We supply technical colleges with automation teaching equipment, and several have asked for a bench on which students program robot picking guided by a camera.
We need a SCARA robot training workstation: a bench with a four-axis arm, a belt conveyor, a camera stand and exchangeable exercises.

1. Arm: our own design, with bought drives and controls. 3 kg at the tool mount, at least 350 mm reach, repeatability 0.05 mm.
2. Cycle: from the belt to a fixture and back in 4 s.
3. Conveyor: at least 100 mm/s, with parts seen by a camera from above.
4. Feeder: at least four parts, each offered at the same height.
5. Exercises: changed by hand without tools. Fixtures and feeder return to their taught place within 0.2 mm. The colleges' own fixtures use M8 screws on a 100 mm square grid.
6. Space: a bay 1.5 m square, arm swing included. Under 2.0 m high for doorways, work surface 700 to 900 mm above the floor.
7. Mass: at most 200 kg. Two people roll it to its place, where it must stand firm.
8. Supply: 220 V single phase, 1,300 W. Compressed air at 5 bar.
9. Safety: emergency stops for the operator, at the rear and for whoever teaches the arm. The rooms have their own scanners, which must be able to stop the station. Without one, teaching only, below 250 mm/s (ISO 10218-1).
10. Operator controls bear a person leaning on them, 300 N.
11. Volume 60 a year. Cost to make: €16,000 or less.
12. We have a general machine and sheet metal shop, and regional suppliers for moulding, all kinds of casting, forging, extrusion, printing, gear cutting, electronics and finishing.

## Design

**What the arm has to move**

The hardest regular move carries a part from the belt's end to a fixture, a shoulder swing of 111° (1.94 rad). I allow 0.9 s, so the joint accelerates at 4 × 1.94 / 0.9² = 9.6 rad/s². I size it with the full 3 kg at full stretch and take the outer arm as 8 kg, an estimate.

**Placing the arm on a crowded table**

Links of 225 and 175 mm reach 400 mm. The arm's nose then sweeps 455 mm around the shoulder. The shoulder stands left of centre and towards the rear, 233 mm from the belt's pick point and 298 mm from the fixture. An arm in the middle would stand where the conveyor runs. The camera hangs 484 mm from the shoulder, outside the sweep. The operator's desk hangs on the right side, about 740 mm away.

The table is 1,000 × 1,150 mm and 800 mm above the floor.

**The choices that shaped it**

| Choice | Taken | Rejected, and why |
|---|---|---|
| Shoulder and elbow gearing | strain wave units, 50:1 | planetary gearheads: 3 arcmin of backlash is 0.35 mm at 400 mm |
| Lift and roll | hollow ball screw and spline, two driven nuts | a slide carrying a wrist motor: 0.45 kg more to lift, with its cables in the stroke |
| Table | 15 mm aluminium plate, 47 kg | steel of that thickness: 135 kg, so the station passes 200 kg |
| Arm's hood | printed nylon | moulded: a €30,000 mould adds €500 to each of the first year's 60 |
| Arm's base | sand casting | milled from solid: a 16 kg block, mostly cut to chips |

**Four joints and their margins**

| Joint | Needed | Rated |
|---|---|---|
| Shoulder, 200 W | 9.6 × 1.3 kg m² = 12 N m | 0.64 × 50 × 0.75 = 24 N m |
| Elbow, 100 W | to hold the outer arm straight as the shoulder swings: 9.6 × 0.41 kg m² = 3.9 N m | 0.32 × 50 × 0.75 = 12 N m |
| Lift, 100 W | 139 mm in 0.4 s: 3.6 kg × (9.8 + 3.5) = 48 N, and about 10 kg × 3.5 = 35 N to spin up nut, pulleys and rotor | 135 N |
| Roll, 100 W | 0.05 N m for a 3 kg plate 100 mm square, and 48 × 0.016 / 2π = 0.12 N m of reaction from the screw | 0.32 × 10 × 0.9 = 2.9 N m |

The roll motor is far larger than its load needs, but lift and roll then share one spare, if it is bought with the brake that the roll still needs.

The shoulder's crossed roller bearing carries a tilt of about 38 N m: (8 × 0.305 + 3 × 0.4) × 9.81, plus the inner arm. That must be confirmed against the bought unit's rating.

The lift motor turns the screw nut through one belt, 32 to 40 teeth. Its 0.5 N m brake holds 0.5 × 1.25 × 2π / 0.016 = 245 N against a weight of 35 N. The roll needs a brake as well, for that weight also tries to turn the quill, with 35 × 0.016 / 2π = 0.09 N m. Rolling the quill also screws it through the upper nut, so the controller moves the lift along with the roll.

**A table that is also the cabinet's roof**

Of the 99 M8 holes, 95 are blind: 12 mm of thread in a flat-bottomed hole 14 deep, over 1 mm of floor. Dropped screws and drips stay out of the electrics. Only the four under the arm go through, and its bolts fill them. Fixture and feeder stand on 6 mm dowels in 6.05 mm holes, 140 mm apart, and are held by thumb screws.

**Belt, camera and feeder**

A 60 rpm gear motor drives a 42 mm roller at 1:1, which gives π × 43.5 × 1 rev/s = 137 mm/s. Both rollers are crowned to keep the belt central. The lens hangs 660 mm above the belt.

The feeder raises five lids on a self-locking screw. A sensor stops each top lid 179 mm above the table, so one taught height serves all. The cups travel from 51 to 201 mm, and a lifted lid clears the hopper's rim by 5 mm.

**Wires past two turning joints**

The closed cup-type reducers leave no way through their middle. Hollow units would, but cost more. Motor leads, signals and air therefore arch from base to outer arm in one conduit, with a swivel at each end. A steel plate on two posts carries the upper end, so the printed hood need not carry it. Two tubes go down the hollow quill, and so does a sensor lead that is tied along the outside of the conduit.

In the cabinet, mains leads have their own saddles and the rest lie in a duct, a tray and other saddles. The air regulator and mains isolator sit in recesses at the front.

**Materials and processes at sixty a year**

| Pieces | Material | Process and what it asks |
|---|---|---|
| Frame, conveyor rails | aluminium 6063-T6 | sawn slotted profile; the frame's screws are reached through 7 mm holes |
| Table, module plates, clamps | aluminium 6061-T6 | milled; the table in one piece |
| Base, inner arm, chassis | aluminium A356 | sand cast with draft; mating faces and seats milled |
| Panels, door, desk | steel DC01 | laser cut, most of them folded, powder coated |
| Hood, nose cap | PA12 | powder printed, no tool |
| Camera post, booms | stainless steel 304 | tube sawn and ground to h8 to enter the clamps |
| Lids, nest, workpiece | acetal | milled; lids and nest have lead-ins |

Motors, reducers, screw and spline set, controller, camera, safety relay and levelling castors are bought.

**Leaning on the desk**

A folded channel behind each of the desk's cheeks runs almost from rail to rail. 300 N on one corner puts at most 300 × 178 = 53 N m on its channel. In the panels' 1.5 mm sheet it would have about 450 mm³ and bear 120 MPa, but DC01 assures a yield of only 140 MPa. The channels are therefore folded from 2 mm sheet, which gives about 590 mm³ and 90 MPa.

**Building and servicing it**

The uprights, lower rails, shelf and electrics come first, then front and rear panels, the upper rails, the table and the sides. Each reducer is closed over its motor on the bench and goes in as a unit. The base's connector plate comes out 120 mm with its leads still plugged. The conveyor belt slips over the frame before the tension blocks go on, so an endless belt can be used. A locked door opens onto the electrics.

**Against the brief**

| Target | Verdict |
|---|---|
| 3 kg at the tool mount | drives: met by the sums above; ratings of both reducers' bearings to be confirmed. The supplied cups hold 21 N, for parts to 0.7 kg |
| Reach 350 mm | met, 400 |
| Repeatability 0.05 mm | to be tested |
| Cycle 4 s | to be tested; moves planned at 3.3 s, before gripping time |
| Belt 100 mm/s, camera above | met, 137 |
| Feeder, four parts, one height | met, five |
| Change by hand, M8 grid | met, thumb screws and a hand-screwed plug; M8 holes 100 mm apart |
| Return within 0.2 mm | met, under 0.1 from dowel play |
| Bay 1.5 m square | met, about 1.27 × 1.31 m with the arm swinging |
| Height 2.0 m, surface 700 to 900 | met, 1.74 m and 800 mm |
| 200 kg, rolls, stands firm | about 172 kg by estimate, to be weighed; castors have screw-down pads; pushing by two, and its stand while the arm swings, to be tested |
| 220 V, 1,300 W | met, 1,000 + 170 / 0.9 = 1,190 W with the service socket empty |
| Air, 5 bar | not shown: the regulator is rated 10 bar, but the ejector is made for 5, so the drop through regulator, valve and 4 mm tube must be worked out |
| Stops, scanner, 250 mm/s | three stops and a guard socket fitted; function and speed to be tested |
| 300 N on the controls | channels met in 2 mm sheet; welds and door panel to be tested |
| €16,000 | not costed, so made and bought parts must be priced before release; castings, printed covers, profile frame and cup-type reducers serve it |

Weak spots:
- The lift's brake acts through a single belt. If that breaks, the quill drops.
- With the power off, only friction in the roll drive keeps a full load from screwing itself down. This must be tested. Against the broken belt, springs must pull the quill up with a little more than its loaded 35 N; an empty quill may then rise instead, with about 30 N. So that it doesn't screw itself up at each switch-off and wring its tubes, the roll motor must have a brake.
- With its desk the station is 1.17 m wide, so it needs a double door. Do all the colleges have one? The buyer must say.
- At full reach the arm passes 148 mm beyond the table's rear edge, and with its elbow bent 88 mm beyond the left one. The controller's zone limits are therefore set before the arm first runs, and keep arm and tool inside both edges.
- The feeder is parked out of reach and takes the fixture's place for its exercise.
- The backlight is stowed half under the conveyor and must be moved for use.
- Conveyor and camera stand have no dowels, so moving either calls for a new calibration.

Open point, not yet in the model that follows:
- Quill springs and roll brake: the quill must stay up even if its belt breaks. This need is missed, and there is no release without them. For the springs, an even pull over the 150 mm stroke, their hold on a quill that turns and their room in the nose have to be worked out. For the brake, it's the hood's room for a longer roll motor, beside which the lift motor's leads pass, and the brake's own supply.

design.py (build123d, millimetres) builds the pieces and their assembly, and ends with product, the parts list, where each made piece names the folder of its shop programs. Its other words: bodies: what moves as one, the first standing still; joins: how the copies of a body hold; joints: a tree, each at 0 in the pose drawn; after: joints that move first; holds_by: the pair that keeps a setting, or hand, or load; loose: taken away before the rest moves; couples: gears, screws, belts and cables; cables: drawn only; order: each copy with the way it comes from, and how far; show: about six seconds of the product at work; yearly: how many are made in a year; spec: the ratings, loads, sizes and flows of such a product; drives: what moves each axis; tools: tool points with their payload; unit: two parts of one bought reducer or screw. Part 1 of 7:

FILE: design.py
"""SCARA vision training workstation: bench, four-axis arm, conveyor, camera stand and exercise modules."""

import math
from functools import cache
from itertools import product as combinations

from build123d import *


UP, DOWN, LEFT, RIGHT, FRONT, BACK = (0, 0, 1), (0, 0, -1), (-1, 0, 0), (1, 0, 0), (0, -1, 0), (0, 1, 0)
CUT = Mode.SUBTRACT
LEAD_IN = 0.5
BEARING_PRESS, BEARING_GRIP, JOURNAL_PLAY = 0.01, 0.006, 0.02  # M7 round outer rings, k5 in inner rings, g7 in pulleys

# ISO metric screws, by thread size
PITCH = {3: 0.5, 4: 0.7, 5: 0.8, 6: 1, 8: 1.25, 12: 1.75, 16: 1, 22: 1.5, 25: 1.5, 32: 1.5}
CLEAR = {3: 3.4, 4: 4.5, 5: 5.5, 6: 6.6, 8: 9}
HEAD_D = {3: 5.5, 4: 7, 5: 8.5, 6: 10, 8: 13}
BUTTON_D = {3: 5.7, 4: 7.6, 5: 9.5, 6: 10.5, 8: 14}
KEY_AF = {3: 2.5, 4: 3, 5: 4, 6: 5, 8: 6}
NUT_AF, NUT_H = {3: 5.5, 4: 7, 5: 8}, {3: 2.4, 4: 3.2, 5: 4.7}
LUG_T, LUG_END, LUG_D, LOCK_WASHER_T = 1.7, 15.75, 4.8, 0.6  # ring terminal, 4 mm2, M5, and its toothed washer

# Bench
TABLE_W, TABLE_D, TABLE_T = 1000, 1150, 15
TABLE_Z = 800  # height above the floor
GRID, GRID_X, GRID_Y, GRID_COLUMNS, GRID_ROWS = 100, -425, -500, 9, 11
GRID_THREAD, GRID_DRILL = 12, 14  # the grid's holes are blind, so nothing falls or drips into the cabinet
CABLE_HOLES, CABLE_HOLE_D, GROMMET_LEADS = [(440, 330), (-275, -210)], 40, [(0, -7), (0, 7), (-8, 0), (8, 0)]
CELL, SLOT, LIP, CORE_D, SLOT_DEPTH = 30, 8.2, 2.2, 6.8, 9.2  # 30-series profile, slot 8
KEY_HOLE = 7  # passes the 5 mm key to the rails' screws
CASTOR_H, CASTOR_WHEEL, CASTOR_TRAIL, CASTOR_LIFT, CASTOR_PLATE_T = 100, 63, 52, 3, 12  # the bench stands on the castors' pads
FRAME_Z0, FRAME_Z1 = CASTOR_H + CASTOR_PLATE_T, TABLE_Z - TABLE_T
UPRIGHT_L = FRAME_Z1 - FRAME_Z0
UPRIGHT_X, UPRIGHT_Y = TABLE_W / 2 - CELL, TABLE_D / 2 - CELL
RAIL_X, RAIL_Y = UPRIGHT_X + CELL / 2, UPRIGHT_Y + CELL / 2
RAIL_Z = (FRAME_Z0 + 2 * CELL, FRAME_Z1 - CELL)  # middles of the lower and upper rails
CROSS_RAIL_L, SIDE_RAIL_L = TABLE_W - 4 * CELL, TABLE_D - 4 * CELL
SHEET_T, PANEL_H, PANEL_EDGE, PANEL_SET = 1.5, 520, 24, 2
PANEL_SHIM = 1  # play at each side of the front and rear panels, taken up by slotted shims
PANEL_W = CROSS_RAIL_L - 2 * PANEL_SHIM
PANEL_Z, PANEL_SCREW_V = sum(RAIL_Z) / 2, 232
AIR_BOX, AIR_BOX_AT = (320, 220, 100), (-238, 560)  # width, height, depth; x, z
SWITCH_BOX, SWITCH_BOX_AT = (90, 228, 36), (364, 556)
ISOLATOR_V, SOCKET_V = 58, -60
REGULATOR_U, REGULATOR_V, REGULATOR_OUT = -88, -2, 48
MANIFOLD_AT, MANIFOLD_PORTS, AIR_PORT_D = (104, 22), (-21, 21), 40
# The operator's desk hangs on the right side, 740 from the shoulder and so outside the arm's sweep of 455
DESK_W, DESK_L, DESK_SLOPE, DESK_Y, DESK_Z, DESK_WINDOW = 380, 190, 30, -150, 725, (366, 560, 705)  # window: width, bottom, top
STIFFENER, STIFFENER_T, STIFFENER_Z = (512, 30, 25), 2, 465  # length, width and depth of the channel behind each of the desk's cheeks, from rail to rail; thicker than the panels, to bear 300 N on the desk
SCREEN, SCREEN_AT = (192, 138), (72, 92)  # cut-out of a 7 inch screen
BUTTON_AT, PORT_U, PORT_V = [(-70, 35), (-70, 80), (-145, 50)], (-165, -130, -95, -60), 145  # start, reset, emergency stop; the four sockets
REAR_STOP_AT, PENDANT_AT, PENDANT_GLAND_AT = (-380, 680), (270, 370), (400, 400)  # x, z on the rear panel
PENDANT, HOLDER = (170, 250, 48), (176, 90, 53)  # the teach pendant and the pocket that it stands in
DOOR, DOOR_AT, DOOR_GAP, DOOR_EDGE, HINGE_V, LOCK_IN = (406, 496), (290, 465), 2, 15, 170, 25  # in the right side; y, z
CATCH, CATCH_SCREW_IN = (24, 60, 14.6), 8  # the door shuts on it and the lock's cam turns behind it
SUPPLY_GLANDS = [(-215, 470), (-290, 470)]  # mains cord and air hose; y, z
SIDE_PANEL_L, SIDE_PANEL_H, SIDE_PORT, SIDE_PORT_D = 1090, 574, (-30, 105), 80
ENTRY_CLAMP, ENTRY_CLAMP_DROP, ENTRY_BOLT = (100, 24, 15), 68, 43  # length, height and thickness of each half; it grips the arm's leads under the side port
ENTRY_LEADS = {"robot": (0, 17), "user": (15, 6), "valve": (23, 4), "switch": (29, 2.5), "blow": (-15, 6), "vacuum": (-24, 6)}  # place along the clamp and diameter
SHELF_Z, SHELF_W, SHELF_D, SHELF_T = RAIL_Z[0] + CELL, 994, 1020, 3
CONTROLLER, CONTROLLER_AT = (300, 380, 150), (-200, 200)
COMPUTER, COMPUTER_AT = (180, 220, 70), (250, 120)
BOARD_W, BOARD_H, BOARD_T, BOARD_AT, DIN_Z, DIN_L = 560, 310, 3, (120, -250), 150, 520
CORD_D, HOSE_D, CLIP_UP, CLIP_AT, CLIP_EYE = 9, 8, 102, -262, 13  # the mains cord, the air hose and the cord's clamp
DIN_UNITS = {"terminals": (-218, 81, 50, 42), "breaker": (-156, 36, 82, 70), "supply": (-112, 40, 125, 113), "fuses": (-62, 45, 90, 80), "relay": (-8, 54, 100, 114),
             "plc": (88, 130, 90, 75), "switch": (175, 36, 100, 80), "driver": (220, 45, 90, 60)}  # place, width, height, depth; all mains units stand at one end
DUCT, DUCT_UP, DUCT_AT, DUCT_SLOT, DUCT_PITCH, DUCT_WALL = (380, 40, 60), 135, 70, 12, 20, 1.5  # length, width and depth of the slotted duct above the rail
CABLE_TRAY, CABLE_TRAY_Y, TRAY_LANES, LANE_PITCH = (900, 80, 25), -115, 11, (6.4, 5)  # on the shelf, between the rail and the control boxes
SADDLE_D, SADDLE_H, SADDLE_BASE = 24, 16, 25  # a cable saddle's bore, the height of its axis, and its foot
MAINS_RUN_Y, HOSE_RUN_Y, REAR_RUN_X, TUBE_RUN_Z, MAINS_RISER_X, AIR_RISER_X = -195, -430, (-400, 420), 440, 280, -200  # where the saddles lead the bundles

# Arm; heights count from its mounting face
ROBOT_X, ROBOT_Y, RISER_H, RISER_T, RISER_POST_D = -207, 268, 90, 12, 30
RISER_POST_L = RISER_H - 2 * RISER_T
VACUUM_VALVE_AT, BLOW_VALVE_AT, DOWEL_DEPTH = (-130, 62, RISER_T), (-400, -330), 9
L1, L2, J1_POSE, J2_POSE = 225, 175, 39, -110
J1_RANGE, J2_RANGE, J4_RANGE, STROKE, J3_UP, OVERTRAVEL = 132, 141, 360, 150, 45, 5
BASE_REAR, BASE_FRONT, BASE_HALF, BASE_H, BASE_WALL = -139, 73, 52, 200, 4.5
FOOT_HALF, FOOT_T, FOOT_Y, FOOT_X, DOWEL_X = 70, 12, 60, (35, -85, -125), 15  # 120 mm square, and two holes more
DOWEL_SLOT = (8, 6.02)  # one dowel locates the foot in a 6 H7 hole; the other only clocks it, in a slot that points at the first
BASE_WINDOW, BASE_DECK, CONDUIT_X, CONDUIT_D = (72, 14, 180), 188, -112, 34
J1_STOP_X, J1_BUFFER = -82, (17, 10)  # the inner arm meets the buffer at 135 degrees, 6 before the conduit
PLATE_T, NAME_PLATE, NAME_PLATE_AT = 3, (66, 38), (-94, 166)
ROBOT_CABLE_D = ENTRY_LEADS["robot"][1]
ARM_Z0, ARM_Z1, ARM_R = 202, 237, (52, 44)
ARM_SKIN, ARM_WEB, ARM_WELL, CAP_D, CAP_T, SPIGOT = 6, 12, 54, 76, 3, 2.5
HEAD_Z0, HEAD_Z1, HEAD_REAR, HEAD_R = 239, 277, -22, (56, 55)
FLOOR_Z, PAD_Z, RIM, J2_BOSS_D, NOSE_BOSS_D = 246, 252, 6, 81, 86
COVER_WALL, COVER_Z, COVER_TOP, NOSE_TOP, CAP_TOP = 3, 280, 528, 567, 590
COVER_ROWS = [(COVER_Z - 1, -22, 53, 154), (312, -21, 52, 152), (COVER_TOP, -20, 46, 84)]  # z, rear centre, half width, front
NOSE_ROWS = [(COVER_Z - 1, 140, 46), (CAP_TOP, 148, 37)]  # z, rear centre, radius
USER_T, USER_Z, USER_CONDUIT_X = 3, COVER_TOP - COVER_WALL, -26  # the plate lies under the cover's top
USER_HALF, USER_TAB_X, USER_TAB_H, USER_SCREW_X, USER_SCREW_DROP = 43, (-4, 74), 19, (4, 66), 13  # its tabs take the cover's side screws
DUCT_POST_D, DUCT_POST_AT, DUCT_POST_Z, DUCT_SEAT_D = 12, (-40, 28.5), FLOOR_Z - 2, 16  # two posts carry the plate and the conduit
DUCT_POST_L = USER_Z - USER_T - DUCT_POST_Z
NUT_COVER_D, NUT_COVER_Z, NUT_COVER_BORE = 76, 208, 36
QUILL_D, QUILL_BORE, QUILL_Z0, QUILL_FREE, LEAD, COLLAR_D, COLLAR_H = 16, 11, 130, 30, 16, 30, 10

# Cup-type strain wave units and servo motors
RATIO, NECK, FLANGE_T = 50, 21, 7
REDUCER = {20: dict(body=72, flange=93, pcd=82, n=8, m=5, spline=70, width=7.5, teeth=50.8, out=54, out_pcd=36, out_n=8, out_m=6, adapter=20, motor=200, clock=0, pin=0, sink=6, hold=20),
           17: dict(body=63, flange=79, pcd=71, n=6, m=4, spline=60, width=6.5, teeth=43.2, out=46, out_pcd=30, out_n=6, out_m=5, adapter=19, motor=100, clock=90, pin=60, sink=0, hold=25)}
MOTOR = {200: dict(side=60, corner=79, flange=8, length=80, pilot=50, pcd=70, n=4, shaft=14, flat=1, seal=24, hub=26),
         100: dict(side=40, corner=54, flange=5, length=66, pilot=30, pcd=46, n=2, shaft=8, flat=0.5, seal=16, hub=18)}
MOTOR_SHAFT_L, ENCODER_L, SEAL_W, O_RING, GLAND_DEPTH = 30, 24, 6, 1.5, 1.2
SEALED_L, BARE_L = 14, 4  # how far a motor's shaft stays round before its two flats: in a lip seal, and without one
CLOCK_PIN, CLOCK_PIN_OUT, CLOCK_HOLE = (4, 10), 4, 4.2
MOTOR_PLUG, PLUG_NOSE, PLUG_BARB = (8, 13, 8), 6, 0.4  # width, height and length of the body
HARNESS_PLUG, SIGNAL_PLUG = (14, 40, 22), (17, 36, 22)  # 16 power contacts in two rows at 4.2 pitch; 26 signal contacts in three rows at 2.5 pitch, in a shield
HARNESS_SOCKET, HARNESS_DECK, HARNESS_WALL, HARNESS_PLUG_Y = (46, 44, 52), 14, 4, 10  # length, width and height; the robot cable's cores fan out before it and under its deck
PLATE_TRAVEL = 120  # all leads in the base are long enough for the connector plate to come out so far
J1_OUT_Z, J2_OUT_Z = ARM_Z0 + SPIGOT, ARM_Z1 - SPIGOT
J1_SEAT_Z, J2_SEAT_Z = J1_OUT_Z - NECK - FLANGE_T - REDUCER[20]["adapter"], J2_OUT_Z + NECK

# Quill drives
BELT_PITCH, BELT_W, BELT_LAND, BELT_BACK, GROOVE_D, GROOVE_DEPTH = 3, 9, 0.38, 0.8, 2, 1.14  # 3GT
J3_BELT, J4_FIRST, J4_SECOND, CONVEYOR_BELT = (32, 40, 83), (18, 60, 77), (20, 60, 88), (20, 20, 70)  # teeth: driver, driven, belt
PULLEY_HUB, PULLEY_RIM, PULLEY_FACE, NUT_PULLEY_W, NUT_PULLEY_SEAT = 7, 1.2, 10.3, 10, 1.5
FLAT_X, FLAT_L, MOTOR_PLATE_T = 3.5, 6, 4  # flats for the set screws on 8 mm shafts
PULLEY_MID = PULLEY_HUB + PULLEY_RIM + PULLEY_FACE / 2
NUT_RING, NUT_FLANGE, NUT_FLANGE_T, NUT_PCD = 48, 64, 6, 56
SPLINE_NUT, SCREW_NUT = (36, -32, 14, 27), (32, -20, 20, 25)  # diameter, ends from the flange's seat, pulley bolt circle
TOWER_TOP, TOWER_STEP, TOWER_D, TOWER_BORE, TOWER_OPEN = 382, 290, (82, 72), (NUT_FLANGE, 56), -14  # its foot, H7, is centred by the spline nut's ground flange
PILLAR_Y, J4_PILLAR_X, J3_PILLAR_X, J4_PILLAR_L, J3_PILLAR_L = 32, (36, 66), (82, 128), 75, 120
IDLER_H, IDLER_HUB, IDLER_LUG_Y, IDLER_LUG_T, IDLER_BEARING, IDLER_FLANGE, TENSION_SLOT = 20, 18, 36, 8, (8, 19, 6), (22, 1.5), 8.5
BRAKE_PCD, BRAKE_SPACER = 54, 22
BRACKET_L, BRACKET_W, BRACKET_FOOT, BRACKET_T, PCB, PCB_T, PCB_HOLES, PCB_AT, PCB_LIFT = 100, 44, 20, 3, (64, 40), 1.6, (54, 32), 67, 6
HEAD_PCB_LIFT = 10  # the brake board stands forward of the duct posts, so its side plugs go straight in and out
BUTTON_PLUG_X, BUTTON_PLUG_PITCH = 4, 2  # JST PH for button and lamp; harness and brake have JST XH, 4-way and 2-way, so no plug fits another's socket
STOP_X = 90  # the elbow's buffer meets the inner arm at 144 degrees

# Tool
TOOL_Z0, TOOL_Z1, TOOL_PLATE_T, TOOL_PLATE_X, CUP_X, CUP_L, EJECTOR_X = 110, 154, 6, (-36, 52), 13, 38, 36

# Conveyor; x counts from its middle, z from the table
CONVEYOR_X, CONVEYOR_HALF, CONVEYOR_Z, CONVEYOR_Y = 25, 85, 95, (-340, 250)
BLOCK_L, AXLE_AT, AXLE_D, AXLE_SLOT, ROLLER_D, ROLLER_L, ROLLER_BEARING = 70, 40, 10, (24, 10.1), 42, 136, (10, 19, 5)
BAND_T, BAND_W, BED_T, LEG_Y, LEG_FOOT_T, BED_SCREW_Y = 1.5, 132, 2, (-280, 180), 12, (-290, -45, 200)
CROWN, CROWN_L = 0.25, 28  # both rollers taper toward their ends, which keeps the belt in the middle
ROLLER_Y = (CONVEYOR_Y[0] - AXLE_AT, CONVEYOR_Y[1] + AXLE_AT)
BAND_Z = CONVEYOR_Z + ROLLER_D / 2 + BAND_T
GEAR_MOTOR_AT, DRIVE_X, GUARD_DEPTH = (245, 35), -118.5, 27
STOP_Y, STOP_HALF, SENSOR_Y, WORK, WORK_R, WORK_Y = 302, 68, 225, (58, 116, 12), 4, -125
SENSOR_BODY, SENSOR_AT, SENSOR_TILT = (40, 20, 12), (8, -12), 8  # it stands behind the rail's inner face and looks down across the belt

# Camera stand; z counts from the table
STAND_X, STAND_Y, STAND_PLATE, STAND_PLATE_Y, MODULE_T = 325, -230, 140, -20, 10
POST_D, POST_L, BOOM_D, BOOM_L, BOOM_OFFSET, TUBE_WALL = 25, 910, 18, 340, 50, 3  # both tubes are ground to h8, which their bores and clamps need
SOCKET_D, SOCKET_H, CLAMP, CLAMP_Y, SLIT = 58, 82, 40, (-28, 74), 2
CLAMP_Z, LAMP_Z, TIE_Z = (897, 745), 620, (154, 352, 556)
CAMERA_X, CAMERA_PLATE_T, CAMERA_Z = -288, 12, -56
FLAT_LIGHT, FLAT_LIGHT_Y, FLAT_LIGHT_DROP = (230, 270, 20), 190, 28
LAMP_AT, LAMP_TILT, LAMP_CLAMP_Y = (-106, 48), 25, 68

# Modules
MAGAZINE_AT, MAGAZINE_BASE, MAGAZINE_DECK, DECK_Z, DECK_T = (-275, -345), (192, 150), (192, 126), 114, 8
MAGAZINE_POST_D, MAGAZINE_POST_L = 18, DECK_Z - MODULE_T
HOPPER, HOPPER_WALL, GUIDE_X, LID_COUNT, LID_PLAY = (144, 110, 64), 8, 44, 5, 0.5
LID = (HOPPER[0] - 2 * (HOPPER_WALL + LID_PLAY), HOPPER[1] - 2 * (HOPPER_WALL + LID_PLAY), 10)
LIFT_STROKE = (LID_COUNT - 1) * LID[2] + 5  # a step for each lid but the first, and 5 more to find the hopper empty
LIFT_MOTOR, LIFT_PILOT, LIFT_BOLT_SQUARE, LIFT_SCREW = (42, 40), 22, 31, (8, 100)  # NEMA 17: side and length; its Tr8 x 2 screw runs right through it over the whole stroke
PLATFORM_Z, PLATFORM_PLATE, GUIDE_L = DECK_Z + DECK_T + 1, (124, 90, 6), 64
PICK_LEVEL = PLATFORM_Z + PLATFORM_PLATE[2] + LID_COUNT * LID[2]  # the lid sensor stops each top lid here
LID_SENSOR, LID_SENSOR_X, HOME_SENSOR, HOME_SENSOR_AT = (5, 30), 30, (8, 35), (24, 35)  # thread and length
HOME_SENSOR_SUNK = 0.3  # its face lies under the deck's top, so the deck is the lift's lower stop
FINE_PITCH = {5: 0.5, 8: 1, 12: 1}  # of sensors and round plugs
DRIVER_STAND, MODULE_BOX, MODULE_BOX_AT, MODULE_PLUG_L = (12, -55, -8, 64), (58, 48, 22), (-20, 40), 40  # thickness, front, rear and top; a box on each side of it
NOTCH, SIGHT, SIGHT_Z = (32, 92), (8, 15), 14
HOLLOW_PLAY, HOLLOW_LEAD = 0.3, 1.5  # the lead-in takes up the lid's play in the hopper and the workpiece's in the nest
LID_HOLLOW = (WORK[1] + 2 * HOLLOW_PLAY, WORK[0] + 2 * HOLLOW_PLAY, 6)
PALLET_AT, PALLET, PALLET_T, SPARE_PALLET_AT = (-275, -15), (186, 210), 20, (25, 415)  # the spare place takes the pallet, turned round, behind the conveyor
NEST_PLAY, NEST_X, NEST_BLOCK, NEST_H, NEST_LEAD = 0.2, -25, (74, 132), 30, 2.5  # the top of the workpiece in it lies within the quill's stroke
NEST = (WORK[0] + 2 * NEST_PLAY, WORK[1] + 2 * NEST_PLAY, 5)  # a lid on the workpiece stays 1 above its rim
MODULE_DOWEL_X, MODULE_DOWEL_IN, MODULE_DOWEL_HOLE, PALLET_DOWEL_Y = 70, 8, 6.05, -30  # two dowels bring a module back to its taught place
BACKLIGHT_AT, SIGN_AT, SIGN, DIMMER_AT = (-92, 0), (300, 35), (104, 190), (325, 300)  # the backlight is stowed here, half under the conveyor


def spots(points, way=UP, along=None):
    """A place at each point, its z axis along way."""
    return [Plane(p, x_dir=along, z_dir=way).location for p in points]


def grid(xs, ys, zs, way=UP, along=None):
    return spots(combinations(*(v if isinstance(v, (tuple, list)) else (v,) for v in (xs, ys, zs))), way, along)


def ring(pcd, n, z, way=UP, start=0, x=0):
    return round_about(pcd / 2, [start + 360 * k / n for k in range(n)], z, way, x)


def round_about(r, angles, z, way=UP, x=0):
    return spots([(x + r * math.cos(math.radians(a)), r * math.sin(math.radians(a)), z) for a in angles], way)


def both(v):
    return (-v, v)


def within(frames, places, lift=0):
    """The places as they lie in each frame, moved along their own axes by lift."""
    return [frame * place * Pos(0, 0, lift) for frame in (frames if isinstance(frames, list) else [frames]) for place in places]


def lifted(places, lift):
    return within(Location(), places, lift)


def behind(places, thickness):
    """The same holes, seen from the other face of a plate."""
    return [place * Pos(0, 0, -thickness) * Rot(180, 0, 0) for place in places]


def pitch_radius(teeth):
    return teeth * BELT_PITCH / (2 * math.pi)


def belt_span(n1, n2, teeth):
    """Distance between the pulleys that a belt of so many teeth gives."""
    r1, r2, span = pitch_radius(n1), pitch_radius(n2), 100
    for _ in range(20):
        a = math.asin((r1 - r2) / span)
        span = (teeth * BELT_PITCH - r1 * (math.pi + 2 * a) - r2 * (math.pi - 2 * a)) / (2 * math.cos(a))
    return span


def belt_phases(n1, n2, teeth, shift=0):
    """The turn of each pulley that puts its grooves on the belt's teeth, once the belt has run on by so many pitches."""
    span = belt_span(n1, n2, teeth)
    a = math.asin((pitch_radius(n1) - pitch_radius(n2)) / span)
    return 90 - math.degrees(a) + (0.5 - shift) * 360 / n1, 90 - math.degrees(a) - ((0.5 - span * math.cos(a) / BELT_PITCH) % 1 + shift) * 360 / n2


def belt_shift(belt, turn):
    """How far a belt has run on when its driven pulley stands at that turn."""
    return (belt_phases(*belt)[1] - turn) * belt[1] / 360 % 1


TOOL_TURN = -J1_POSE - J2_POSE
SECOND_SHIFT = belt_shift(J4_SECOND, TOOL_TURN)
IDLER_TURN = belt_phases(*J4_SECOND, SECOND_SHIFT)[0]
FIRST_SHIFT = belt_shift(J4_FIRST, IDLER_TURN)
IDLER_X = L2 - belt_span(*J4_SECOND)
J4_MOTOR_X, J3_MOTOR_X = IDLER_X - belt_span(*J4_FIRST), L2 - belt_span(*J3_BELT)
J4_PLATE_Z, J3_PLATE_Z = PAD_Z + J4_PILLAR_L, PAD_Z + J3_PILLAR_L
J4_SECOND_Z = PAD_Z + SPLINE_NUT[2] - NUT_PULLEY_SEAT + NUT_PULLEY_W / 2
J4_FIRST_Z = HEAD_Z1 + IDLER_H + 1 + PULLEY_MID
J3_BELT_Z = TOWER_TOP + SCREW_NUT[1] + NUT_PULLEY_SEAT - NUT_PULLEY_W / 2
TOP_COLLAR_Z = TOWER_TOP + SCREW_NUT[2] + STROKE - J3_UP + OVERTRAVEL
QUILL_L = TOP_COLLAR_Z + COLLAR_H - QUILL_Z0

# Hole patterns, each in the coordinates of its piece; z points out of the hole
GRID_HOLES = grid([GRID_X + GRID * i for i in range(GRID_COLUMNS)], [GRID_Y + GRID * j for j in range(GRID_ROWS)], 0)
TABLE_CORNERS = grid(both(UPRIGHT_X - CELL / 2), both(UPRIGHT_Y - CELL / 2), 0)
TABLE_SIDES = grid(both(RAIL_X), both(200), 0, UP, BACK)
TABLE_ENDS = grid(both(150), both(RAIL_Y), 0, UP, RIGHT)
CORES = grid(both(CELL / 2), both(CELL / 2), 0, DOWN)
PANEL_HOLES = [*grid(-PANEL_W / 2, both(PANEL_SCREW_V), CELL / 2 - PANEL_SET, RIGHT, BACK), *grid(PANEL_W / 2, both(PANEL_SCREW_V), CELL / 2 - PANEL_SET, LEFT, BACK)]
SIDE_PANEL_HOLES = grid(both(UPRIGHT_Y - CELL / 2), (-200, 0, 200), SHEET_T, UP, BACK)
STIFFENER_Y = [DESK_Y + v for v in both((DESK_WINDOW[0] + STIFFENER[1]) / 2)]
PANEL_RAIL_HOLES = [grid(us, both((RAIL_Z[1] - RAIL_Z[0] - CELL) / 2), SHEET_T, UP, RIGHT) for us in ([SIDE_PORT[0] + v for v in both(150)], (*STIFFENER_Y, DESK_Y, DOOR_AT[0]))]  # left, right
ENTRY_BOLTS = grid(both(ENTRY_BOLT), 0, -SHEET_T, DOWN)
DUCT_HOLES, CABLE_TRAY_HOLES = grid(0, both(160), DUCT_WALL), grid(0, (-400, 0, 400), DUCT_WALL)
SHELF_HOLES = grid(both(RAIL_X), both(400), 0, DOWN, BACK)
CONTROLLER_FEET = grid(both(CONTROLLER[0] / 2 + 10), both(CONTROLLER[1] / 2 - 40), 2)
COMPUTER_FEET = grid(both(COMPUTER[0] / 2 + 10), both(COMPUTER[1] / 2 - 40), 2)
BOARD_FEET = grid(BOARD_T, (-240, 0, 240), 22, RIGHT)
DIN_HOLES = grid(DIN_Z, (-250, 0, 250), 0, DOWN)
CLIP_HOLE = grid(DIN_Z + CLIP_UP, CLIP_AT, 0, DOWN)
SCREEN_HOLES = grid(both(SCREEN[0] / 2 + 6), both(SCREEN[1] / 2 - 20), 0, DOWN)
DESK_BUTTONS, DESK_PORTS = spots(BUTTON_AT, DOWN), grid(PORT_U, PORT_V, 0, DOWN)
CATCH_BOLTS = grid(CATCH_SCREW_IN - CATCH[0] / 2, both(20), 0)
ISOLATOR_HOLES = grid(both(24), both(24), 0)
SOCKET_HOLES = grid(0, both(30), 0)
REGULATOR_HOLES = grid(both(28), 32, 0)
MANIFOLD_HOLES = grid(0, both(10), 0, DOWN)
REGULATOR_NECK, GAUGE_PORT = grid(0, 32, REGULATOR_OUT, BACK), grid(0, 0, REGULATOR_OUT + 20)
RISER_POSTS = grid((-93, 12), both(42), 0)
RISER_BOLTS = grid([GRID_X + GRID * i - ROBOT_X for i in (1, 2)], [GRID_Y + GRID * j - ROBOT_Y for j in (7, 8)], RISER_T)
TOOL_VALVE_HOLES = grid(both(15), 0, 0)
FOOT_BOLTS = grid(FOOT_X[::2], both(FOOT_Y), FOOT_T)
DOWELS = grid(DOWEL_X, both(FOOT_Y), 0)
REAR_HOLES = grid(both(43), (20, 102, 184), PLATE_T)
REAR_AIR, REAR_DSUB, REAR_GLAND, BASE_BRACKET_Z = spots([(-14, 119, PLATE_T), (14, 119, PLATE_T), (0, 101, PLATE_T)]), Pos(0, 161, PLATE_T), Pos(0, 65, PLATE_T), 44
DSUB_HOLES, DSUB_BACK, DSUB_CUTOUT, JACK_POST_L = grid(both(16.65), 0, 0), (27.5, 10.7), (28.8, 11.4), 5  # D-sub shell A, IEC 60807-3
NAME_HOLES = grid(both(NAME_PLATE[0] / 2 - 5), both(NAME_PLATE[1] / 2 - 5), 1)
CAP_HOLES = ring(65, 3, 0)
BRACKET_FEET = grid(BRACKET_T, both(12), 13, RIGHT)
HARNESS_SOCKET_BOLTS = grid(PCB_AT, both(16), BRACKET_T)
PCB_POSTS = grid(both(PCB_HOLES[0] / 2), both(PCB_HOLES[1] / 2), 0)
COVER_BOSSES = [*grid(-56, both(33), HEAD_Z0, DOWN), *grid(140, both(46), HEAD_Z0, DOWN)]
J4_PILLARS, J3_PILLARS = grid(J4_PILLAR_X, both(PILLAR_Y), PAD_Z), grid(J3_PILLAR_X, both(PILLAR_Y), PAD_Z)
IDLER_LUGS = grid(0, both(IDLER_LUG_Y), 0)
NUT_BOLTS = ring(NUT_PCD, 6, 0, start=30)
TOWER_BOLTS = round_about(37, (-100, -45, 45, 100), 0, DOWN)
NUT_COVER_BOLTS = ring(65, 3, 0, DOWN)
BRAKE_BOLTS = ring(BRAKE_PCD, 3, 0, DOWN)
CAP_BOLTS = grid(136, both(14), 0)
USER_BOLTS = grid(USER_SCREW_X, -USER_HALF, USER_T - USER_SCREW_DROP, FRONT) + grid(USER_SCREW_X, USER_HALF, USER_T - USER_SCREW_DROP, BACK)
DUCT_POSTS = grid(DUCT_POST_AT[0], both(DUCT_POST_AT[1]), 0)
USER_AIR, USER_DSUB, USER_LAMP, USER_BUTTON = grid((18, 36, 54), -21, USER_T), Pos(36, -2, USER_T), Pos(22, 19, USER_T), Pos(50, 19, USER_T)
COLLAR_BOLT = spots([(11.5, 6, COLLAR_H / 2)], BACK)
TOOL_PINCH = grid(13.5, 15, (137, 148), BACK)
TOOL_SET = grid(-22, 0, QUILL_Z0 + 15, LEFT)
TOOL_BOLTS = grid(0, both(9), TOOL_Z0 - TOOL_PLATE_T, DOWN)
TOOL_CUPS = grid(both(CUP_X), 0, TOOL_Z0 - TOOL_PLATE_T, DOWN, BACK)
EJECTOR_BOLTS = grid(both(10), 0, 0)
BLOCK_BOLTS = grid(0, BLOCK_L, both(CELL / 2), BACK)
LEG_BOLTS = grid(both(CONVEYOR_HALF), both(CELL / 2), 0, DOWN, BACK)
LEG_KNOBS = grid(both(GRID / 2), -20, LEG_FOOT_T)
STOP_BOLTS = grid(both(CONVEYOR_HALF + 10), STOP_Y + 8, CONVEYOR_Z + CELL)
DRIVE_PLATE_BOLTS = grid(228, [CONVEYOR_Z + v for v in both(CELL / 2)], 0, DOWN, RIGHT)
GEAR_MOTOR_BOLTS = ring(28, 4, 0, start=45)
GUARD_BOLTS = spots([(GEAR_MOTOR_AT[0] + (ROLLER_Y[1] - GEAR_MOTOR_AT[0]) * f, GEAR_MOTOR_AT[1] + (CONVEYOR_Z - GEAR_MOTOR_AT[1]) * f, 0) for f in (0.35, 0.65)], DOWN)
SENSOR_BOLTS = grid((6, 22), SENSOR_BODY[1] / 2, 0)
STAND_KNOBS = grid(both(GRID / 2), [STAND_PLATE_Y + v for v in both(GRID / 2)], MODULE_T)
SOCKET_BOLTS = ring(42, 4, 0, DOWN)
SOCKET_SETS = grid(0, -SOCKET_D / 2, (30, 70), FRONT)
POST_PINCH = grid(CLAMP / 2, -20, both(11), RIGHT)
BOOM_PINCH = grid(both(10), 66, CLAMP / 2)
CAMERA_BOLTS = grid(CAMERA_PLATE_T, both(10), [CAMERA_Z + v for v in both(11)], RIGHT)
LIGHT_BLOCK_BOLTS = grid(both(35), -20, (-10, 14), FRONT)
FLAT_LIGHT_BOLTS = grid(both(90), (18, 42), 0)
LAMP_ARM_BOLTS = grid(both(10), 0, 0, DOWN)
MAGAZINE_POSTS = grid(both(84), both(53), 0)
MAGAZINE_KNOBS = grid(both(GRID / 2), [GRID_Y + GRID * j - MAGAZINE_AT[1] for j in (1, 2)], MODULE_T)
HOPPER_BOLTS = grid(both((HOPPER[0] - HOPPER_WALL) / 2), (16, 50), HOPPER_WALL)
HOPPER_FEET = grid(both((HOPPER[0] - HOPPER_WALL) / 2), both(25), DECK_Z, DOWN)
LIFT_BOLTS = grid(both(LIFT_BOLT_SQUARE / 2), both(LIFT_BOLT_SQUARE / 2), 0)
GUIDES = grid(both(GUIDE_X), 0, 0)
DRIVER_STAND_FEET = grid(0, (-45, -18), 0, DOWN)
BOX_BOLTS = [grid((-4, 24), 14, 0), grid((-24, 4), -4, 0)]  # of the module's junction box and of its driver
BOX_GLANDS, MODULE_SOCKET = grid(both(14), -12, MODULE_BOX[2]), grid(-MODULE_BOX[0] / 2, -12, MODULE_BOX[2] / 2, LEFT)
LID_SENSOR_HOLE, HOME_SENSOR_HOLE = grid(LID_SENSOR_X, PICK_LEVEL - DECK_Z - DECK_T, HOPPER_WALL), grid(*HOME_SENSOR_AT, DECK_Z, DOWN)
PALLET_KNOBS = grid(GRID / 2, [GRID_Y + GRID * j - PALLET_AT[1] for j in (4, 5)], PALLET_T)
PALLET_STOPS = grid(-78, both(82), PALLET_T)
NEST_BOLTS = grid(NEST_X, both(45), 0, DOWN)
PALLET_DOWELS, MAGAZINE_DOWELS = grid(both(MODULE_DOWEL_X), PALLET_DOWEL_Y, 0), grid(both(MODULE_DOWEL_X), 0, 0)
DOWEL_HOLES = within([Pos(*PALLET_AT), Pos(*SPARE_PALLET_AT) * Rot(0, 0, 180)], PALLET_DOWELS) + within(Pos(*MAGAZINE_AT), MAGAZINE_DOWELS)
DIMMER_FEET = grid(-GRID / 2, both(GRID), 2)
AIR_PORTS = grid(AIR_BOX[0] / 2, 14, AIR_BOX[2] / 2, LEFT) + grid(-AIR_BOX[0] / 2, -40, AIR_BOX[2] / 2, RIGHT)
BUNDLE = round_about(10, (120, 155, 190, 225, 260, 85, -60, -20, 20), 0) + round_about(3.5, (0, 120, 240), 0)  # the leads in the conduit
BUNDLE_D = (5, 4, 3, 3, 4, 4, 4, 4, 4, 5, 4, 5)
SADDLE_BUNDLE = grid(0, 0, 0) + ring(10, 6, 0) + ring(19, 12, 0, start=15)  # the leads in a saddle

# Earth screws; x points the way that the wire leaves
SHELF_EARTH = grid(440, 190, SHELF_T, UP, LEFT)
AIR_BOX_EARTH = grid(100, AIR_BOX[1] / 2, AIR_BOX[2] / 2, FRONT, DOWN)
REAR_EARTH = grid(330, -150, 0, DOWN, FRONT)
DOOR_EARTH = grid(-150, -60, 0, DOWN, FRONT)
SIDE_EARTH = grid(-70, -110, SHEET_T, UP, FRONT)
BRACKET_EARTH = grid(22, 0, BRACKET_T, UP, RIGHT)
USER_EARTH = grid(4, 14, USER_T, UP, FRONT)
TABLE_EARTH = grid(345, 250, -TABLE_T, DOWN, FRONT)


def block(x0, x1, y0, y1, z0, z1, r=0, mode=Mode.ADD):
    """A box between those faces, its upright edges rounded by r."""
    with BuildSketch(Plane(((x0 + x1) / 2, (y0 + y1) / 2, z0))) as plan:
        RectangleRounded(x1 - x0, y1 - y0, r) if r else Rectangle(x1 - x0, y1 - y0)
    return extrude(plan.sketch, z1 - z0, mode=mode)


def slab(w, d, z0, z1, r=0, mode=Mode.ADD):
    return block(-w / 2, w / 2, -d / 2, d / 2, z0, z1, r, mode)


def discs(places, d, z0, z1, mode=Mode.ADD):
    with Locations(*lifted(places, (z0 + z1) / 2)):
        Cylinder(d / 2, z1 - z0, mode=mode)


def disc(d, z0, z1, mode=Mode.ADD):
    discs([Location()], d, z0, z1, mode)


def hexagon(af, z0, z1, mode=Mode.ADD):
    with BuildSketch(Plane.XY.offset(z0)) as plan:
        RegularPolygon(af / 2, 6, major_radius=False)
    extrude(plan.sketch, z1 - z0, mode=mode)


def cones(places, d0, d1, z0, z1, mode=Mode.ADD):
    with Locations(*lifted(places, (z0 + z1) / 2)):
        Cone(d0 / 2, d1 / 2, z1 - z0, mode=mode)


def holes(places, d, depth):
    discs(places, d, -depth, 0, CUT)


def seats(places, d, depth):
    """A fitting bore with its lead-in."""
    holes(places, d, depth)
    cones(places, d, d + 2 * LEAD_IN, -LEAD_IN, 0, CUT)


def tapped(places, m, depth):
    """A blind thread, and the tap drill's hole beyond it."""
    holes(places, m, depth)
    holes(places, round(m - PITCH[m], 1), depth + 2 * PITCH[m])


def counterbored(places, m, depth, sink):
    holes(places, CLEAR[m], depth)
    holes(places, HEAD_D[m] + 1, sink)


def countersunk(places, m, depth):
    holes(places, CLEAR[m], depth)
    cones(places, CLEAR[m], 2.24 * m, (CLEAR[m] - 2.24 * m) / 2, 0, CUT)


def slots(places, length, width, depth, turn=0):
    for place in places:
        with BuildSketch(Plane(place)) as plan:
            SlotOverall(length, width, rotation=turn)
        extrude(plan.sketch, -depth, mode=CUT)


def slotted_seat(place, length, width, depth, turn=0):
    """A fitting slot with its lead-in."""
    slots([place], length, width, depth, turn)
    with BuildSketch(Plane(place)) as mouth:
        SlotOverall(length + 2 * LEAD_IN, width + 2 * LEAD_IN, rotation=turn)
    extrude(mouth.sketch, -LEAD_IN, taper=45, mode=CUT)


def outline(points, z=0, r=0):
    face = Face(Wire.make_polygon([(x, y, z) for x, y in points]))
    return face.fillet_2d(r, face.vertices()) if r else face


def broken(profile, c=LEAD_IN):
    """A turned profile (radius, z; counter-clockwise) with its square outside corners chamfered."""
    out = []
    for a, b, e in zip(profile[-1:] + profile, profile, profile[1:] + profile[:1]):
        u, v = Vector(b[0] - a[0], b[1] - a[1]), Vector(e[0] - b[0], e[1] - b[1])
        if b[0] > 0 and u.normalized().cross(v.normalized()).Z > 0.99 and min(u.length, v.length) > 2.2 * c:
            out += [tuple(Vector(b) - u.normalized() * c)[:2], tuple(Vector(b) + v.normalized() * c)[:2]]
        else:
            out.append(b)
    return out


def bearing_seat(bore, z, length):
    """Radius and z along a shaft from a shoulder at z: the seat of an inner ring, then the slimmer end over which it slides on."""
    return [((bore + BEARING_GRIP) / 2, z), ((bore + BEARING_GRIP) / 2, z + length), ((bore - JOURNAL_PLAY) / 2, z + length + math.copysign(1, length))]


def flats(heights):
    for z in heights:
        block(FLAT_X, 6, -6, 6, z - FLAT_L / 2, z + FLAT_L / 2, 0, CUT)


def turned(profile, mode=Mode.ADD):
    revolve(Face(Wire.make_polygon([(r, 0, z) for r, z in profile])), Axis.Z, mode=mode)


def hull(x0, r0, x1, r1, z):
    """The outline round two circles on the x axis."""
    s = (r0 - r1) / (x1 - x0)
    c = math.sqrt(1 - s * s)
    p = [(x0 + r0 * s, -r0 * c, z), (x1 + r1 * s, -r1 * c, z), (x1 + r1 * s, r1 * c, z), (x0 + r0 * s, r0 * c, z)]
    return Face(Wire([Edge.make_line(p[0], p[1]), Edge.make_three_point_arc(p[1], (x1 + r1, 0, z), p[2]), Edge.make_line(p[2], p[3]), Edge.make_three_point_arc(p[3], (x0 - r0, 0, z), p[0])]))


def flange(x, y, turn, length, height, t, angle=90):
    """A flange bent up from a sheet on z = 0, inside radius t. The bend starts at x, y and runs outward along turn; at 90 degrees its tip is height above the sheet's underside."""
    a, leg = math.radians(angle), height - 2 * t
    arc = lambda r, f: Vector(r * math.sin(a * f), -length / 2, 2 * t - r * math.cos(a * f))
    tip = Vector(math.cos(a), 0, math.sin(a)) * leg
    rim = [arc(2 * t, 1), arc(2 * t, 1) + tip, arc(t, 1) + tip, arc(t, 1)]
    section = Wire([Edge.make_three_point_arc(*(arc(2 * t, f) for f in (0, 0.5, 1))), *(Edge.make_line(p, q) for p, q in zip(rim, rim[1:])),
                    Edge.make_three_point_arc(*(arc(t, f) for f in (1, 0.5, 0))), Edge.make_line(arc(t, 0), arc(2 * t, 0))])
    add(Solid.extrude(Face(section), (0, length, 0)).moved(Location((x, y, 0), (0, 0, turn))))


def tray(w, h, depth, t):
    slab(w - 4 * t, h - 4 * t, 0, t)
    for turn, x, y, length in ((0, w / 2 - 2 * t, 0, h), (180, 2 * t - w / 2, 0, h), (90, 0, h / 2 - 2 * t, w), (-90, 0, 2 * t - h / 2, w)):
        flange(x, y, turn, length - 4 * t, depth, t)


def angle_sheet(length, width, foot, t):
    """An L of sheet, its outer corner on the y axis: the long leg along x, the foot along z."""
    block(2 * t, length, -width / 2, width / 2, 0, t)
    flange(2 * t, 0, 180, width, foot, t)


# ---- Standard parts

@cache
def make_cap_screw(m, length):
    with BuildPart() as screw:
        turned(broken([(0, -length), (m / 2, -length), (m / 2, 0), (HEAD_D[m] / 2, 0), (HEAD_D[m] / 2, m), (0, m)], 0.08 * m))
        hexagon(KEY_AF[m], 0.45 * m, m, CUT)
    return screw.part


@cache
def make_button_screw(m, length):
    r = BUTTON_D[m] / 2
    with BuildPart() as screw:
        turned([(0, -length), (0.4 * m, -length), (m / 2, 0.1 * m - length), (m / 2, 0), (r, 0), (r, 0.08 * m), (0.8 * r, 0.34 * m), (0.45 * r, 0.55 * m), (0, 0.55 * m)])
        hexagon(0.62 * m, 0.2 * m, m, CUT)
    return screw.part


@cache
def make_sunk_screw(m, length):
    with BuildPart() as screw:
        turned([(0, -length), (0.4 * m, -length), (m / 2, 0.1 * m - length), (m / 2, -0.62 * m), (1.12 * m, 0), (0, 0)])
        hexagon(0.62 * m, -0.44 * m, 0, CUT)
    return screw.part


@cache
def make_set_screw(m, length):
    with BuildPart() as screw:
        turned([(0, -length), (0.38 * m, -length), (m / 2, 0.12 * m - length), (m / 2, 0), (0, 0)])
        hexagon(m / 2, -0.4 * min(length, 1.2 * m), 0, CUT)
    return screw.part


@cache
def make_thumb_screw(length):
    with BuildPart() as screw:
        turned(broken([(0, -length), (4, -length), (4, 0), (8, 0), (8, 5), (12.5, 5), (12.5, 17), (0, 17)], 0.8))
        discs(ring(26, 16, 0), 3, 5, 17, CUT)
    return screw.part


@cache
def make_nut(m):
    with BuildPart() as nut:
        hexagon(NUT_AF[m], 0, NUT_H[m])
        disc(m, 0, NUT_H[m], CUT)
    return nut.part


@cache
def make_lock_nut(m):
    with BuildPart() as nut:
        hexagon(m + 5, 0, 4)
        disc(m, 0, 4, CUT)
    return nut.part


@cache
def make_slot_nut(m):
    """Lies under the lips of a slot along x; z = 0 is the profile's face. Its sprung ball keeps it there without a screw."""
    half = [(3.9, -0.8), (3.9, -LIP), (7.5, -LIP), (7.5, -5), (6, -6.7)]
    with BuildPart() as nut:
        extrude(Plane.YZ.offset(-8) * outline(half + [(-u, v) for u, v in half[::-1]]), 16, dir=RIGHT)
        disc(m, -7, 0, CUT)
        with Locations((5.5, 0, 2 - SLOT_DEPTH)):
            Sphere(2)
    return nut.part


def make_panel_shim():
    with BuildPart() as shim:
        slab(18, 18, 0, PANEL_SHIM, 2)
        slots(grid(0, 9, PANEL_SHIM), 18 + CLEAR[6], CLEAR[6], PANEL_SHIM, 90)
    return shim.part


@cache
def make_sleeve(bore, d, length):
    """A spacer, shim, washer, bush, lip seal or the ring of a bearing."""
    with BuildPart() as sleeve:
        turned(broken([(bore / 2, 0), (d / 2, 0), (d / 2, length), (bore / 2, length)], 0.2))
    return sleeve.part


def make_inner_ring(bore, d, width):
    return make_sleeve(bore, bore + 0.32 * (d - bore), width)


def make_outer_ring(bore, d, width):
    return make_sleeve(bore + 0.32 * (d - bore) + 0.1, d, width)


def make_flanged_ring(bore, d, width):
    race, r, t = (bore + 0.32 * (d - bore) + 0.1) / 2, IDLER_FLANGE[0] / 2, IDLER_FLANGE[1]
    with BuildPart() as outer:
        turned(broken([(race, 0), (r, 0), (r, t), (d / 2, t), (d / 2, width), (race, width)], 0.2))
    return outer.part


def make_ring_terminal():
    with BuildPart() as lug:
        disc(8.5, 0, LUG_T)
        block(0, LUG_END - 6, -2, 2, 0, LUG_T)
        discs(grid(LUG_END, 0, LUG_D / 2, RIGHT), LUG_D - 0.1, -7, 0)
        holes(grid(LUG_END, 0, LUG_D / 2, RIGHT), 3.1, 5)
        disc(5.3, 0, LUG_T, CUT)
    return lug.part


@cache
def make_pin(d, length):
    with BuildPart() as pin:
        turned(broken([(0, 0), (d / 2, 0), (d / 2, length), (0, length)]))
    return pin.part


@cache
def make_insert(m, length):
    with BuildPart() as insert:
        disc(m + 1, -length, 0)
        disc(m, -length, 0, CUT)
    return insert.part


@cache
def make_standoff(m, length, stud):
    with BuildPart() as standoff:
        hexagon(HEAD_D[m], 0, length)
        disc(m, -stud, 0)
        disc(m, length - min(10, length - 1), length, CUT)
    return standoff.part


def make_o_ring(bore):
    """At its free size; the gland squeezes it by a fifth."""
    with BuildPart() as seal:
        with Locations((0, 0, GLAND_DEPTH / 2)):
            Torus((bore + O_RING) / 2, O_RING / 2)
    return seal.part


def make_grommet(hole, wall, leads=()):
    """With leads, it has a membrane that is pierced for each."""
    with BuildPart() as grommet:
        turned([(hole / 2 - 3, -wall - 2), (hole / 2, -wall - 2), (hole / 2 + 0.6, -wall), (hole / 2, -wall), (hole / 2, 0), (hole / 2 + 4, 0), (hole / 2 + 3, 2), (hole / 2 - 3, 2)])
        if leads:
            disc(hole - 5, 0.5, 2)
            holes(lifted(spots(leads), 2), 6, 2)
    return grommet.part


@cache
def make_air_fitting(tube):
    """Push-in union for a tube at each end, screwed into a wall; 4 mm behind it."""
    with BuildPart() as fitting:
        hexagon(12, 0, 6)
        turned([(0, -12), (4, -12), (4, 0), (5.5, 0), (5.5, 15), (4, 15), (4, 17), (5.5, 17), (5.5, 18.5), (0, 18.5)])
        disc(4.1, -12, 19, CUT)
        disc(tube + 0.1, 4, 19, CUT)
    return fitting.part


@cache
def make_dsub():
    with BuildPart() as socket:
        slab(39.2, 12.5, 0, 1, 1)
        extrude(outline([(-11.5, -4), (11.5, -4), (12.5, 4), (-12.5, 4)], 1, 2), 6, dir=UP)
        slab(*DSUB_BACK, -8, 0, 1)
        holes(lifted(DSUB_HOLES, 1), CLEAR[3], 1)
    return socket.part

def make_dsub_plug():
    with BuildPart() as plug:
        loft([outline([(-13, -7), (13, -7), (13, 7), (-13, 7)], 3, 2), outline([(-13, -7), (13, -7), (13, 7), (-13, 7)], 22, 2), outline([(-7, -6), (7, -6), (7, 6), (-7, 6)], 40, 2)], ruled=True)
        slab(39.2, 12.5, 1 + JACK_POST_L, 4 + JACK_POST_L, 1)
        holes(lifted(DSUB_HOLES, 4 + JACK_POST_L), CLEAR[3], 3)
        extrude(outline([(-11.5, -4), (11.5, -4), (12.5, 4), (-12.5, 4)], 3, 2), 4, dir=UP, mode=CUT)
    return plug.part


@cache
def make_conduit_fitting():
    """The threaded half, with the bead on which the swivel turns."""
    with BuildPart() as fitting:
        turned(broken([(13.5, -10), (16, -10), (16, 0), (19, 0), (19, 11), (16, 11), (16, 14), (17.5, 14), (17.5, 17), (13.5, 17)]))
        hexagon(39, 0, 8)
        disc(27, -10, 10, CUT)
    return fitting.part


@cache
def make_conduit_swivel():
    """The half that grips the conduit and turns with it."""
    bore = CONDUIT_D / 2 + 0.2
    with BuildPart() as swivel:
        turned(broken([(16.1, 11.1), (21, 11.1), (21, 36), (bore, 36), (bore, 19), (13.5, 19), (13.5, 17.1), (17.6, 17.1), (17.6, 13.9), (16.1, 13.9)]))
    return swivel.part


@cache
def make_strain_relief():
    """The rubber insert of a conduit fitting, which grips each lead. The slits by which it goes over finished leads are left out"""
    with BuildPart() as insert:
        disc(27, -8, 8)
        for place, d in zip(BUNDLE, BUNDLE_D):
            discs([place], d, -8, 8, CUT)
    return insert.part


@cache
def make_gland(m, bore):
    """Its cap is drawn up on a cable of that size."""
    cap, thread, height = m / 2 + 3, 6 + m / 8, 4 + 1.3 * m
    with BuildPart() as gland:
        hexagon(2 * cap, 0, 7)
        turned([(0, -thread), (m / 2, -thread), (m / 2, 7), (cap, 7), (cap, 0.65 * height), (m / 2, 0.87 * height), (bore / 2 + 2.5, height), (0, height)])
        disc(bore, -thread, height, CUT)
    return gland.part


def plug_nose(size, play=0):
    """The keyed nose of a plug, along -z, and the barb of its latch."""
    u, v, key = size[0] / 2 - 1.5 + play, size[1] / 2 - 2 + play, 1.5
    with BuildPart() as nose:
        extrude(outline([(-u, -v), (u - key, -v), (u, key - v), (u, v), (-u, v)]), PLUG_NOSE + play, dir=DOWN)
        barb = [(v - 0.2, -PLUG_NOSE + 0.5), (v + PLUG_BARB, 2 - PLUG_NOSE), (v + PLUG_BARB, 3 - PLUG_NOSE + play), (v - 0.2, 3 - PLUG_NOSE + play)]
        extrude(Plane.YZ.offset(-1.5 - play) * outline(barb), 3 + 2 * play, dir=RIGHT)
    return nose.part


@cache
def make_plug(size):
    w, h, length = size
    with BuildPart() as plug:
        slab(w, h, 0, length, 1)
        add(plug_nose(size))
        block(-w, w, h / 2 - 3.8, h / 2 - 2.8, -PLUG_NOSE, length - 2, 0, CUT)  # frees the latch's arm
    return plug.part


def sockets(places, size):
    for place in places:
        add(plug_nose(size, 0.05).moved(place), mode=CUT)


@cache
def make_button(thread, head, height, depth):
    with BuildPart() as button:
        turned(broken([(0, -depth), (thread / 2 - 1, -depth), (thread / 2 - 1, -12), (thread / 2, -12), (thread / 2, 0), (thread / 2 + 3, 0), (thread / 2 + 3, 4),
                       (thread / 2 - 1, 4), (thread / 2 - 1, height * 0.6), (head / 2, height * 0.6), (head / 2 - 1, height), (0, height)], 0.4))
    return button.part


def make_panel_socket(w, h):
    """A feed-through socket for a 22 mm hole."""
    with BuildPart() as socket:
        turned(broken([(0, -30), (10, -30), (10, -12), (11, -12), (11, 0), (14, 0), (14, 4), (0, 4)], 0.4))
        slab(w, h, -8, 4, 0, CUT)
    return socket.part


def make_pulley(teeth):
    """Stock flanged 3 mm pulley, bore 8: the hub's end on z = 0, set screws along x and y."""
    tip, top = pitch_radius(teeth) - BELT_LAND, PULLEY_HUB + PULLEY_RIM + PULLEY_FACE
    with BuildPart() as pulley:
        toothed(teeth, PULLEY_HUB + PULLEY_RIM, top)
        disc(2 * tip + 4.6, PULLEY_HUB, PULLEY_HUB + PULLEY_RIM)
        disc(2 * tip + 4.6, top, top + PULLEY_RIM)
        disc(16, 0, PULLEY_HUB)
        disc(8, 0, top + PULLEY_RIM, CUT)
        holes(hub_sets(8, PULLEY_HUB / 2), 3, 5)
    return pulley.part


def hub_sets(r, z, flat=0):
    return spots([(r - flat, 0, z)], RIGHT) + spots([(0, r, z)], BACK)


def groove_radius(teeth):
    return pitch_radius(teeth) - BELT_LAND - GROOVE_DEPTH + GROOVE_D / 2


def toothed(teeth, z0, z1):
    with BuildSketch(Plane.XY.offset(z0)) as rim:
        Circle(pitch_radius(teeth) - BELT_LAND)
        with PolarLocations(groove_radius(teeth), teeth):
            Circle(GROOVE_D / 2, mode=CUT)
    extrude(rim.sketch, z1 - z0)


def make_belt(n1, n2, teeth, shift=0):
    """Endless toothed belt: the driver at the origin, the driven pulley on +x."""
    r1, r2, span = pitch_radius(n1), pitch_radius(n2), belt_span(n1, n2, teeth)
    a = math.asin((r1 - r2) / span)
    run, wrap = span * math.cos(a), r2 * (math.pi - 2 * a)

    def point(s, h):
        if s < run:
            return (r1 + h) * math.sin(a) + s * math.cos(a), (r1 + h) * math.cos(a) - s * math.sin(a)
        if s < run + wrap:
            return span + (r2 + h) * math.sin(a + (s - run) / r2), (r2 + h) * math.cos(a + (s - run) / r2)
        if s < 2 * run + wrap:
            return span + (r2 + h) * math.sin(a) - (s - run - wrap) * math.cos(a), -(r2 + h) * math.cos(a) - (s - run - wrap) * math.sin(a)
        return (r1 + h) * math.sin(a - (s - 2 * run - wrap) / r1), -(r1 + h) * math.cos(a - (s - 2 * run - wrap) / r1)

    tooth = [(-0.95, 0.03), (-0.4, -1.05), (0.4, -1.05), (0.95, 0.03)]
    with BuildPart() as belt:
        extrude(hull(0, r1 + BELT_BACK, span, r2 + BELT_BACK, -BELT_W / 2), BELT_W, dir=UP)
        extrude(outline([point(((k + 0.5 + shift) * BELT_PITCH + u) % (teeth * BELT_PITCH), h - BELT_LAND) for k in range(teeth) for u, h in tooth], -BELT_W / 2), BELT_W, dir=UP, mode=CUT)
    return belt.part


# ---- Bench

def profile_section(columns, rows):
    """Outline, void and core centres of a slotted profile of so many cells."""
    slot = [(SLOT / 2, 0), (SLOT / 2, LIP), (8.25, LIP), (8.25, 5.2), (4.3, SLOT_DEPTH)]
    slot = [(-u, v) for u, v in slot] + slot[::-1]
    edge = []
    for k, (n, m) in enumerate(((columns, rows), (rows, columns)) * 2):
        side = [(1 - n * CELL / 2, 0), *((u + CELL * (i - (n - 1) / 2), v) for i in range(n) for u, v in slot), (n * CELL / 2 - 1, 0)]
        edge += [complex(u, v - m * CELL / 2) * 1j ** k for u, v in side]
    arm = [(-10.5, -9.2), (-6, -4.75), (-2, -4.75), (-2, 4.75), (-6, 4.75), (-10.5, 9.2)]
    arm = [complex(columns * CELL / 2 + u, v) for u, v in arm] + [complex(9.2, 9.2)] * (columns == 2)
    void = [p * 1j ** k for k in range(0, 4, 3 - columns) for p in arm]
    cores = [(CELL * (i - (columns - 1) / 2), CELL * (j - (rows - 1) / 2)) for i in range(columns) for j in range(rows)]
    return [(p.real, p.imag) for p in edge], [(p.real, p.imag) for p in void], cores


def profile(columns, length):
    edge, void, cores = profile_section(columns, 2)
    extrude(outline(edge), length, dir=UP)
    extrude(outline(void), length, dir=UP, mode=CUT)
    discs(spots(cores), CORE_D, 0, length, CUT)


def rail_ends(length):
    return grid(0, both(CELL / 2), 0, DOWN) + grid(0, both(CELL / 2), length)


def make_upright():
    keys = [z + v - FRAME_Z0 for z in RAIL_Z for v in both(CELL / 2)]
    with BuildPart() as upright:
        profile(2, UPRIGHT_L)
        holes(CORES + grid(-CELL / 2, -CELL / 2, UPRIGHT_L), 8, 22)
        holes(grid(CELL, CELL / 2, keys, RIGHT) + grid(CELL / 2, CELL, keys, BACK), KEY_HOLE, 2 * CELL)
    return upright.part


def make_rail(length):
    with BuildPart() as rail:
        profile(1, length)
        holes(rail_ends(length), 8, 24)
    return rail.part


def make_cross_rail():
    return make_rail(CROSS_RAIL_L)


def make_side_rail():
    return make_rail(SIDE_RAIL_L)


@cache
def make_slot_strip(length):
    half = [(5, 0.5), (5, 0), (SLOT / 2, 0), (SLOT / 2, -LIP), (4.5, -LIP), (3.8, -5), (3.2, -5), (3.2, -0.5)]
    with BuildPart() as strip:
        extrude(Plane.YZ.offset(-length / 2) * outline(half + [(-u, v) for u, v in half[::-1]]), length, dir=RIGHT)
    return strip.part


def make_table():
    with BuildPart() as table:
        slab(TABLE_W, TABLE_D, -TABLE_T, 0, 2)
        holes(GRID_HOLES, 8, GRID_THREAD)
        holes(GRID_HOLES, 6.8, GRID_DRILL)
        holes(within(Pos(ROBOT_X, ROBOT_Y, -RISER_T), RISER_BOLTS), 8, TABLE_T)  # the riser's bolts fill these four
        seats(DOWEL_HOLES, MODULE_DOWEL_HOLE, 10)
        countersunk(TABLE_CORNERS, 8, TABLE_T)
        counterbored(TABLE_SIDES + TABLE_ENDS, 6, TABLE_T, 7)
        holes(TABLE_EARTH, 5, TABLE_T)
        holes(spots(CABLE_HOLES), CABLE_HOLE_D, TABLE_T)
    return table.part


def make_castor_plate():
    with BuildPart() as plate:
        slab(2 * CELL, 2 * CELL, 0, CASTOR_PLATE_T, 3)
        countersunk(CORES, 8, CASTOR_PLATE_T)
        disc(12, 0, CASTOR_PLATE_T, CUT)
    return plate.part


def castor_axle():
    return spots([(-CASTOR_TRAIL, 0, CASTOR_WHEEL / 2 + CASTOR_LIFT - CASTOR_H)], BACK)


def make_castor_fork():
    with BuildPart() as fork:
        turned([(0, -50), (15, -50), (15, -19), (26, -19), (26, -9), (20, -5), (11, -5), (11, 0), (6, 0), (6, 25), (0, 25)])
        for y in (-14, 16.5):
            extrude(Plane.XZ.offset(-y) * outline([(-20, -15), (16, -15), (16, -50), (-20, -50), (-46, -77), (-62, -72), (-62, -56)], 0, 2), 2.5, dir=FRONT)
        discs(castor_axle(), 8, -20, 20)
        disc(16, -50, -26, CUT)  # the pad's screw, drawn plain
    return fork.part


def make_castor_foot():
    """Screwed down by its thumb wheel, it levels the bench and takes the weight off the wheel."""
    with BuildPart() as foot:
        turned([(0, -CASTOR_H), (23, -CASTOR_H), (23, 8 - CASTOR_H), (12, 14 - CASTOR_H), (8, 14 - CASTOR_H), (8, -72), (19, -72), (19, -62), (8, -62), (8, -26), (0, -26)])
        discs(ring(40, 12, 0), 5, -72, -62, CUT)
    return foot.part


def make_castor_wheel():
    with BuildPart() as wheel:
        discs(castor_axle(), CASTOR_WHEEL, -12.5, 12.5)
        fillet(wheel.edges().filter_by(GeomType.CIRCLE), 5)
        discs(castor_axle(), 20, -13.9, 13.9)
        discs(castor_axle(), 8.1, -14, 14, CUT)
    return wheel.part
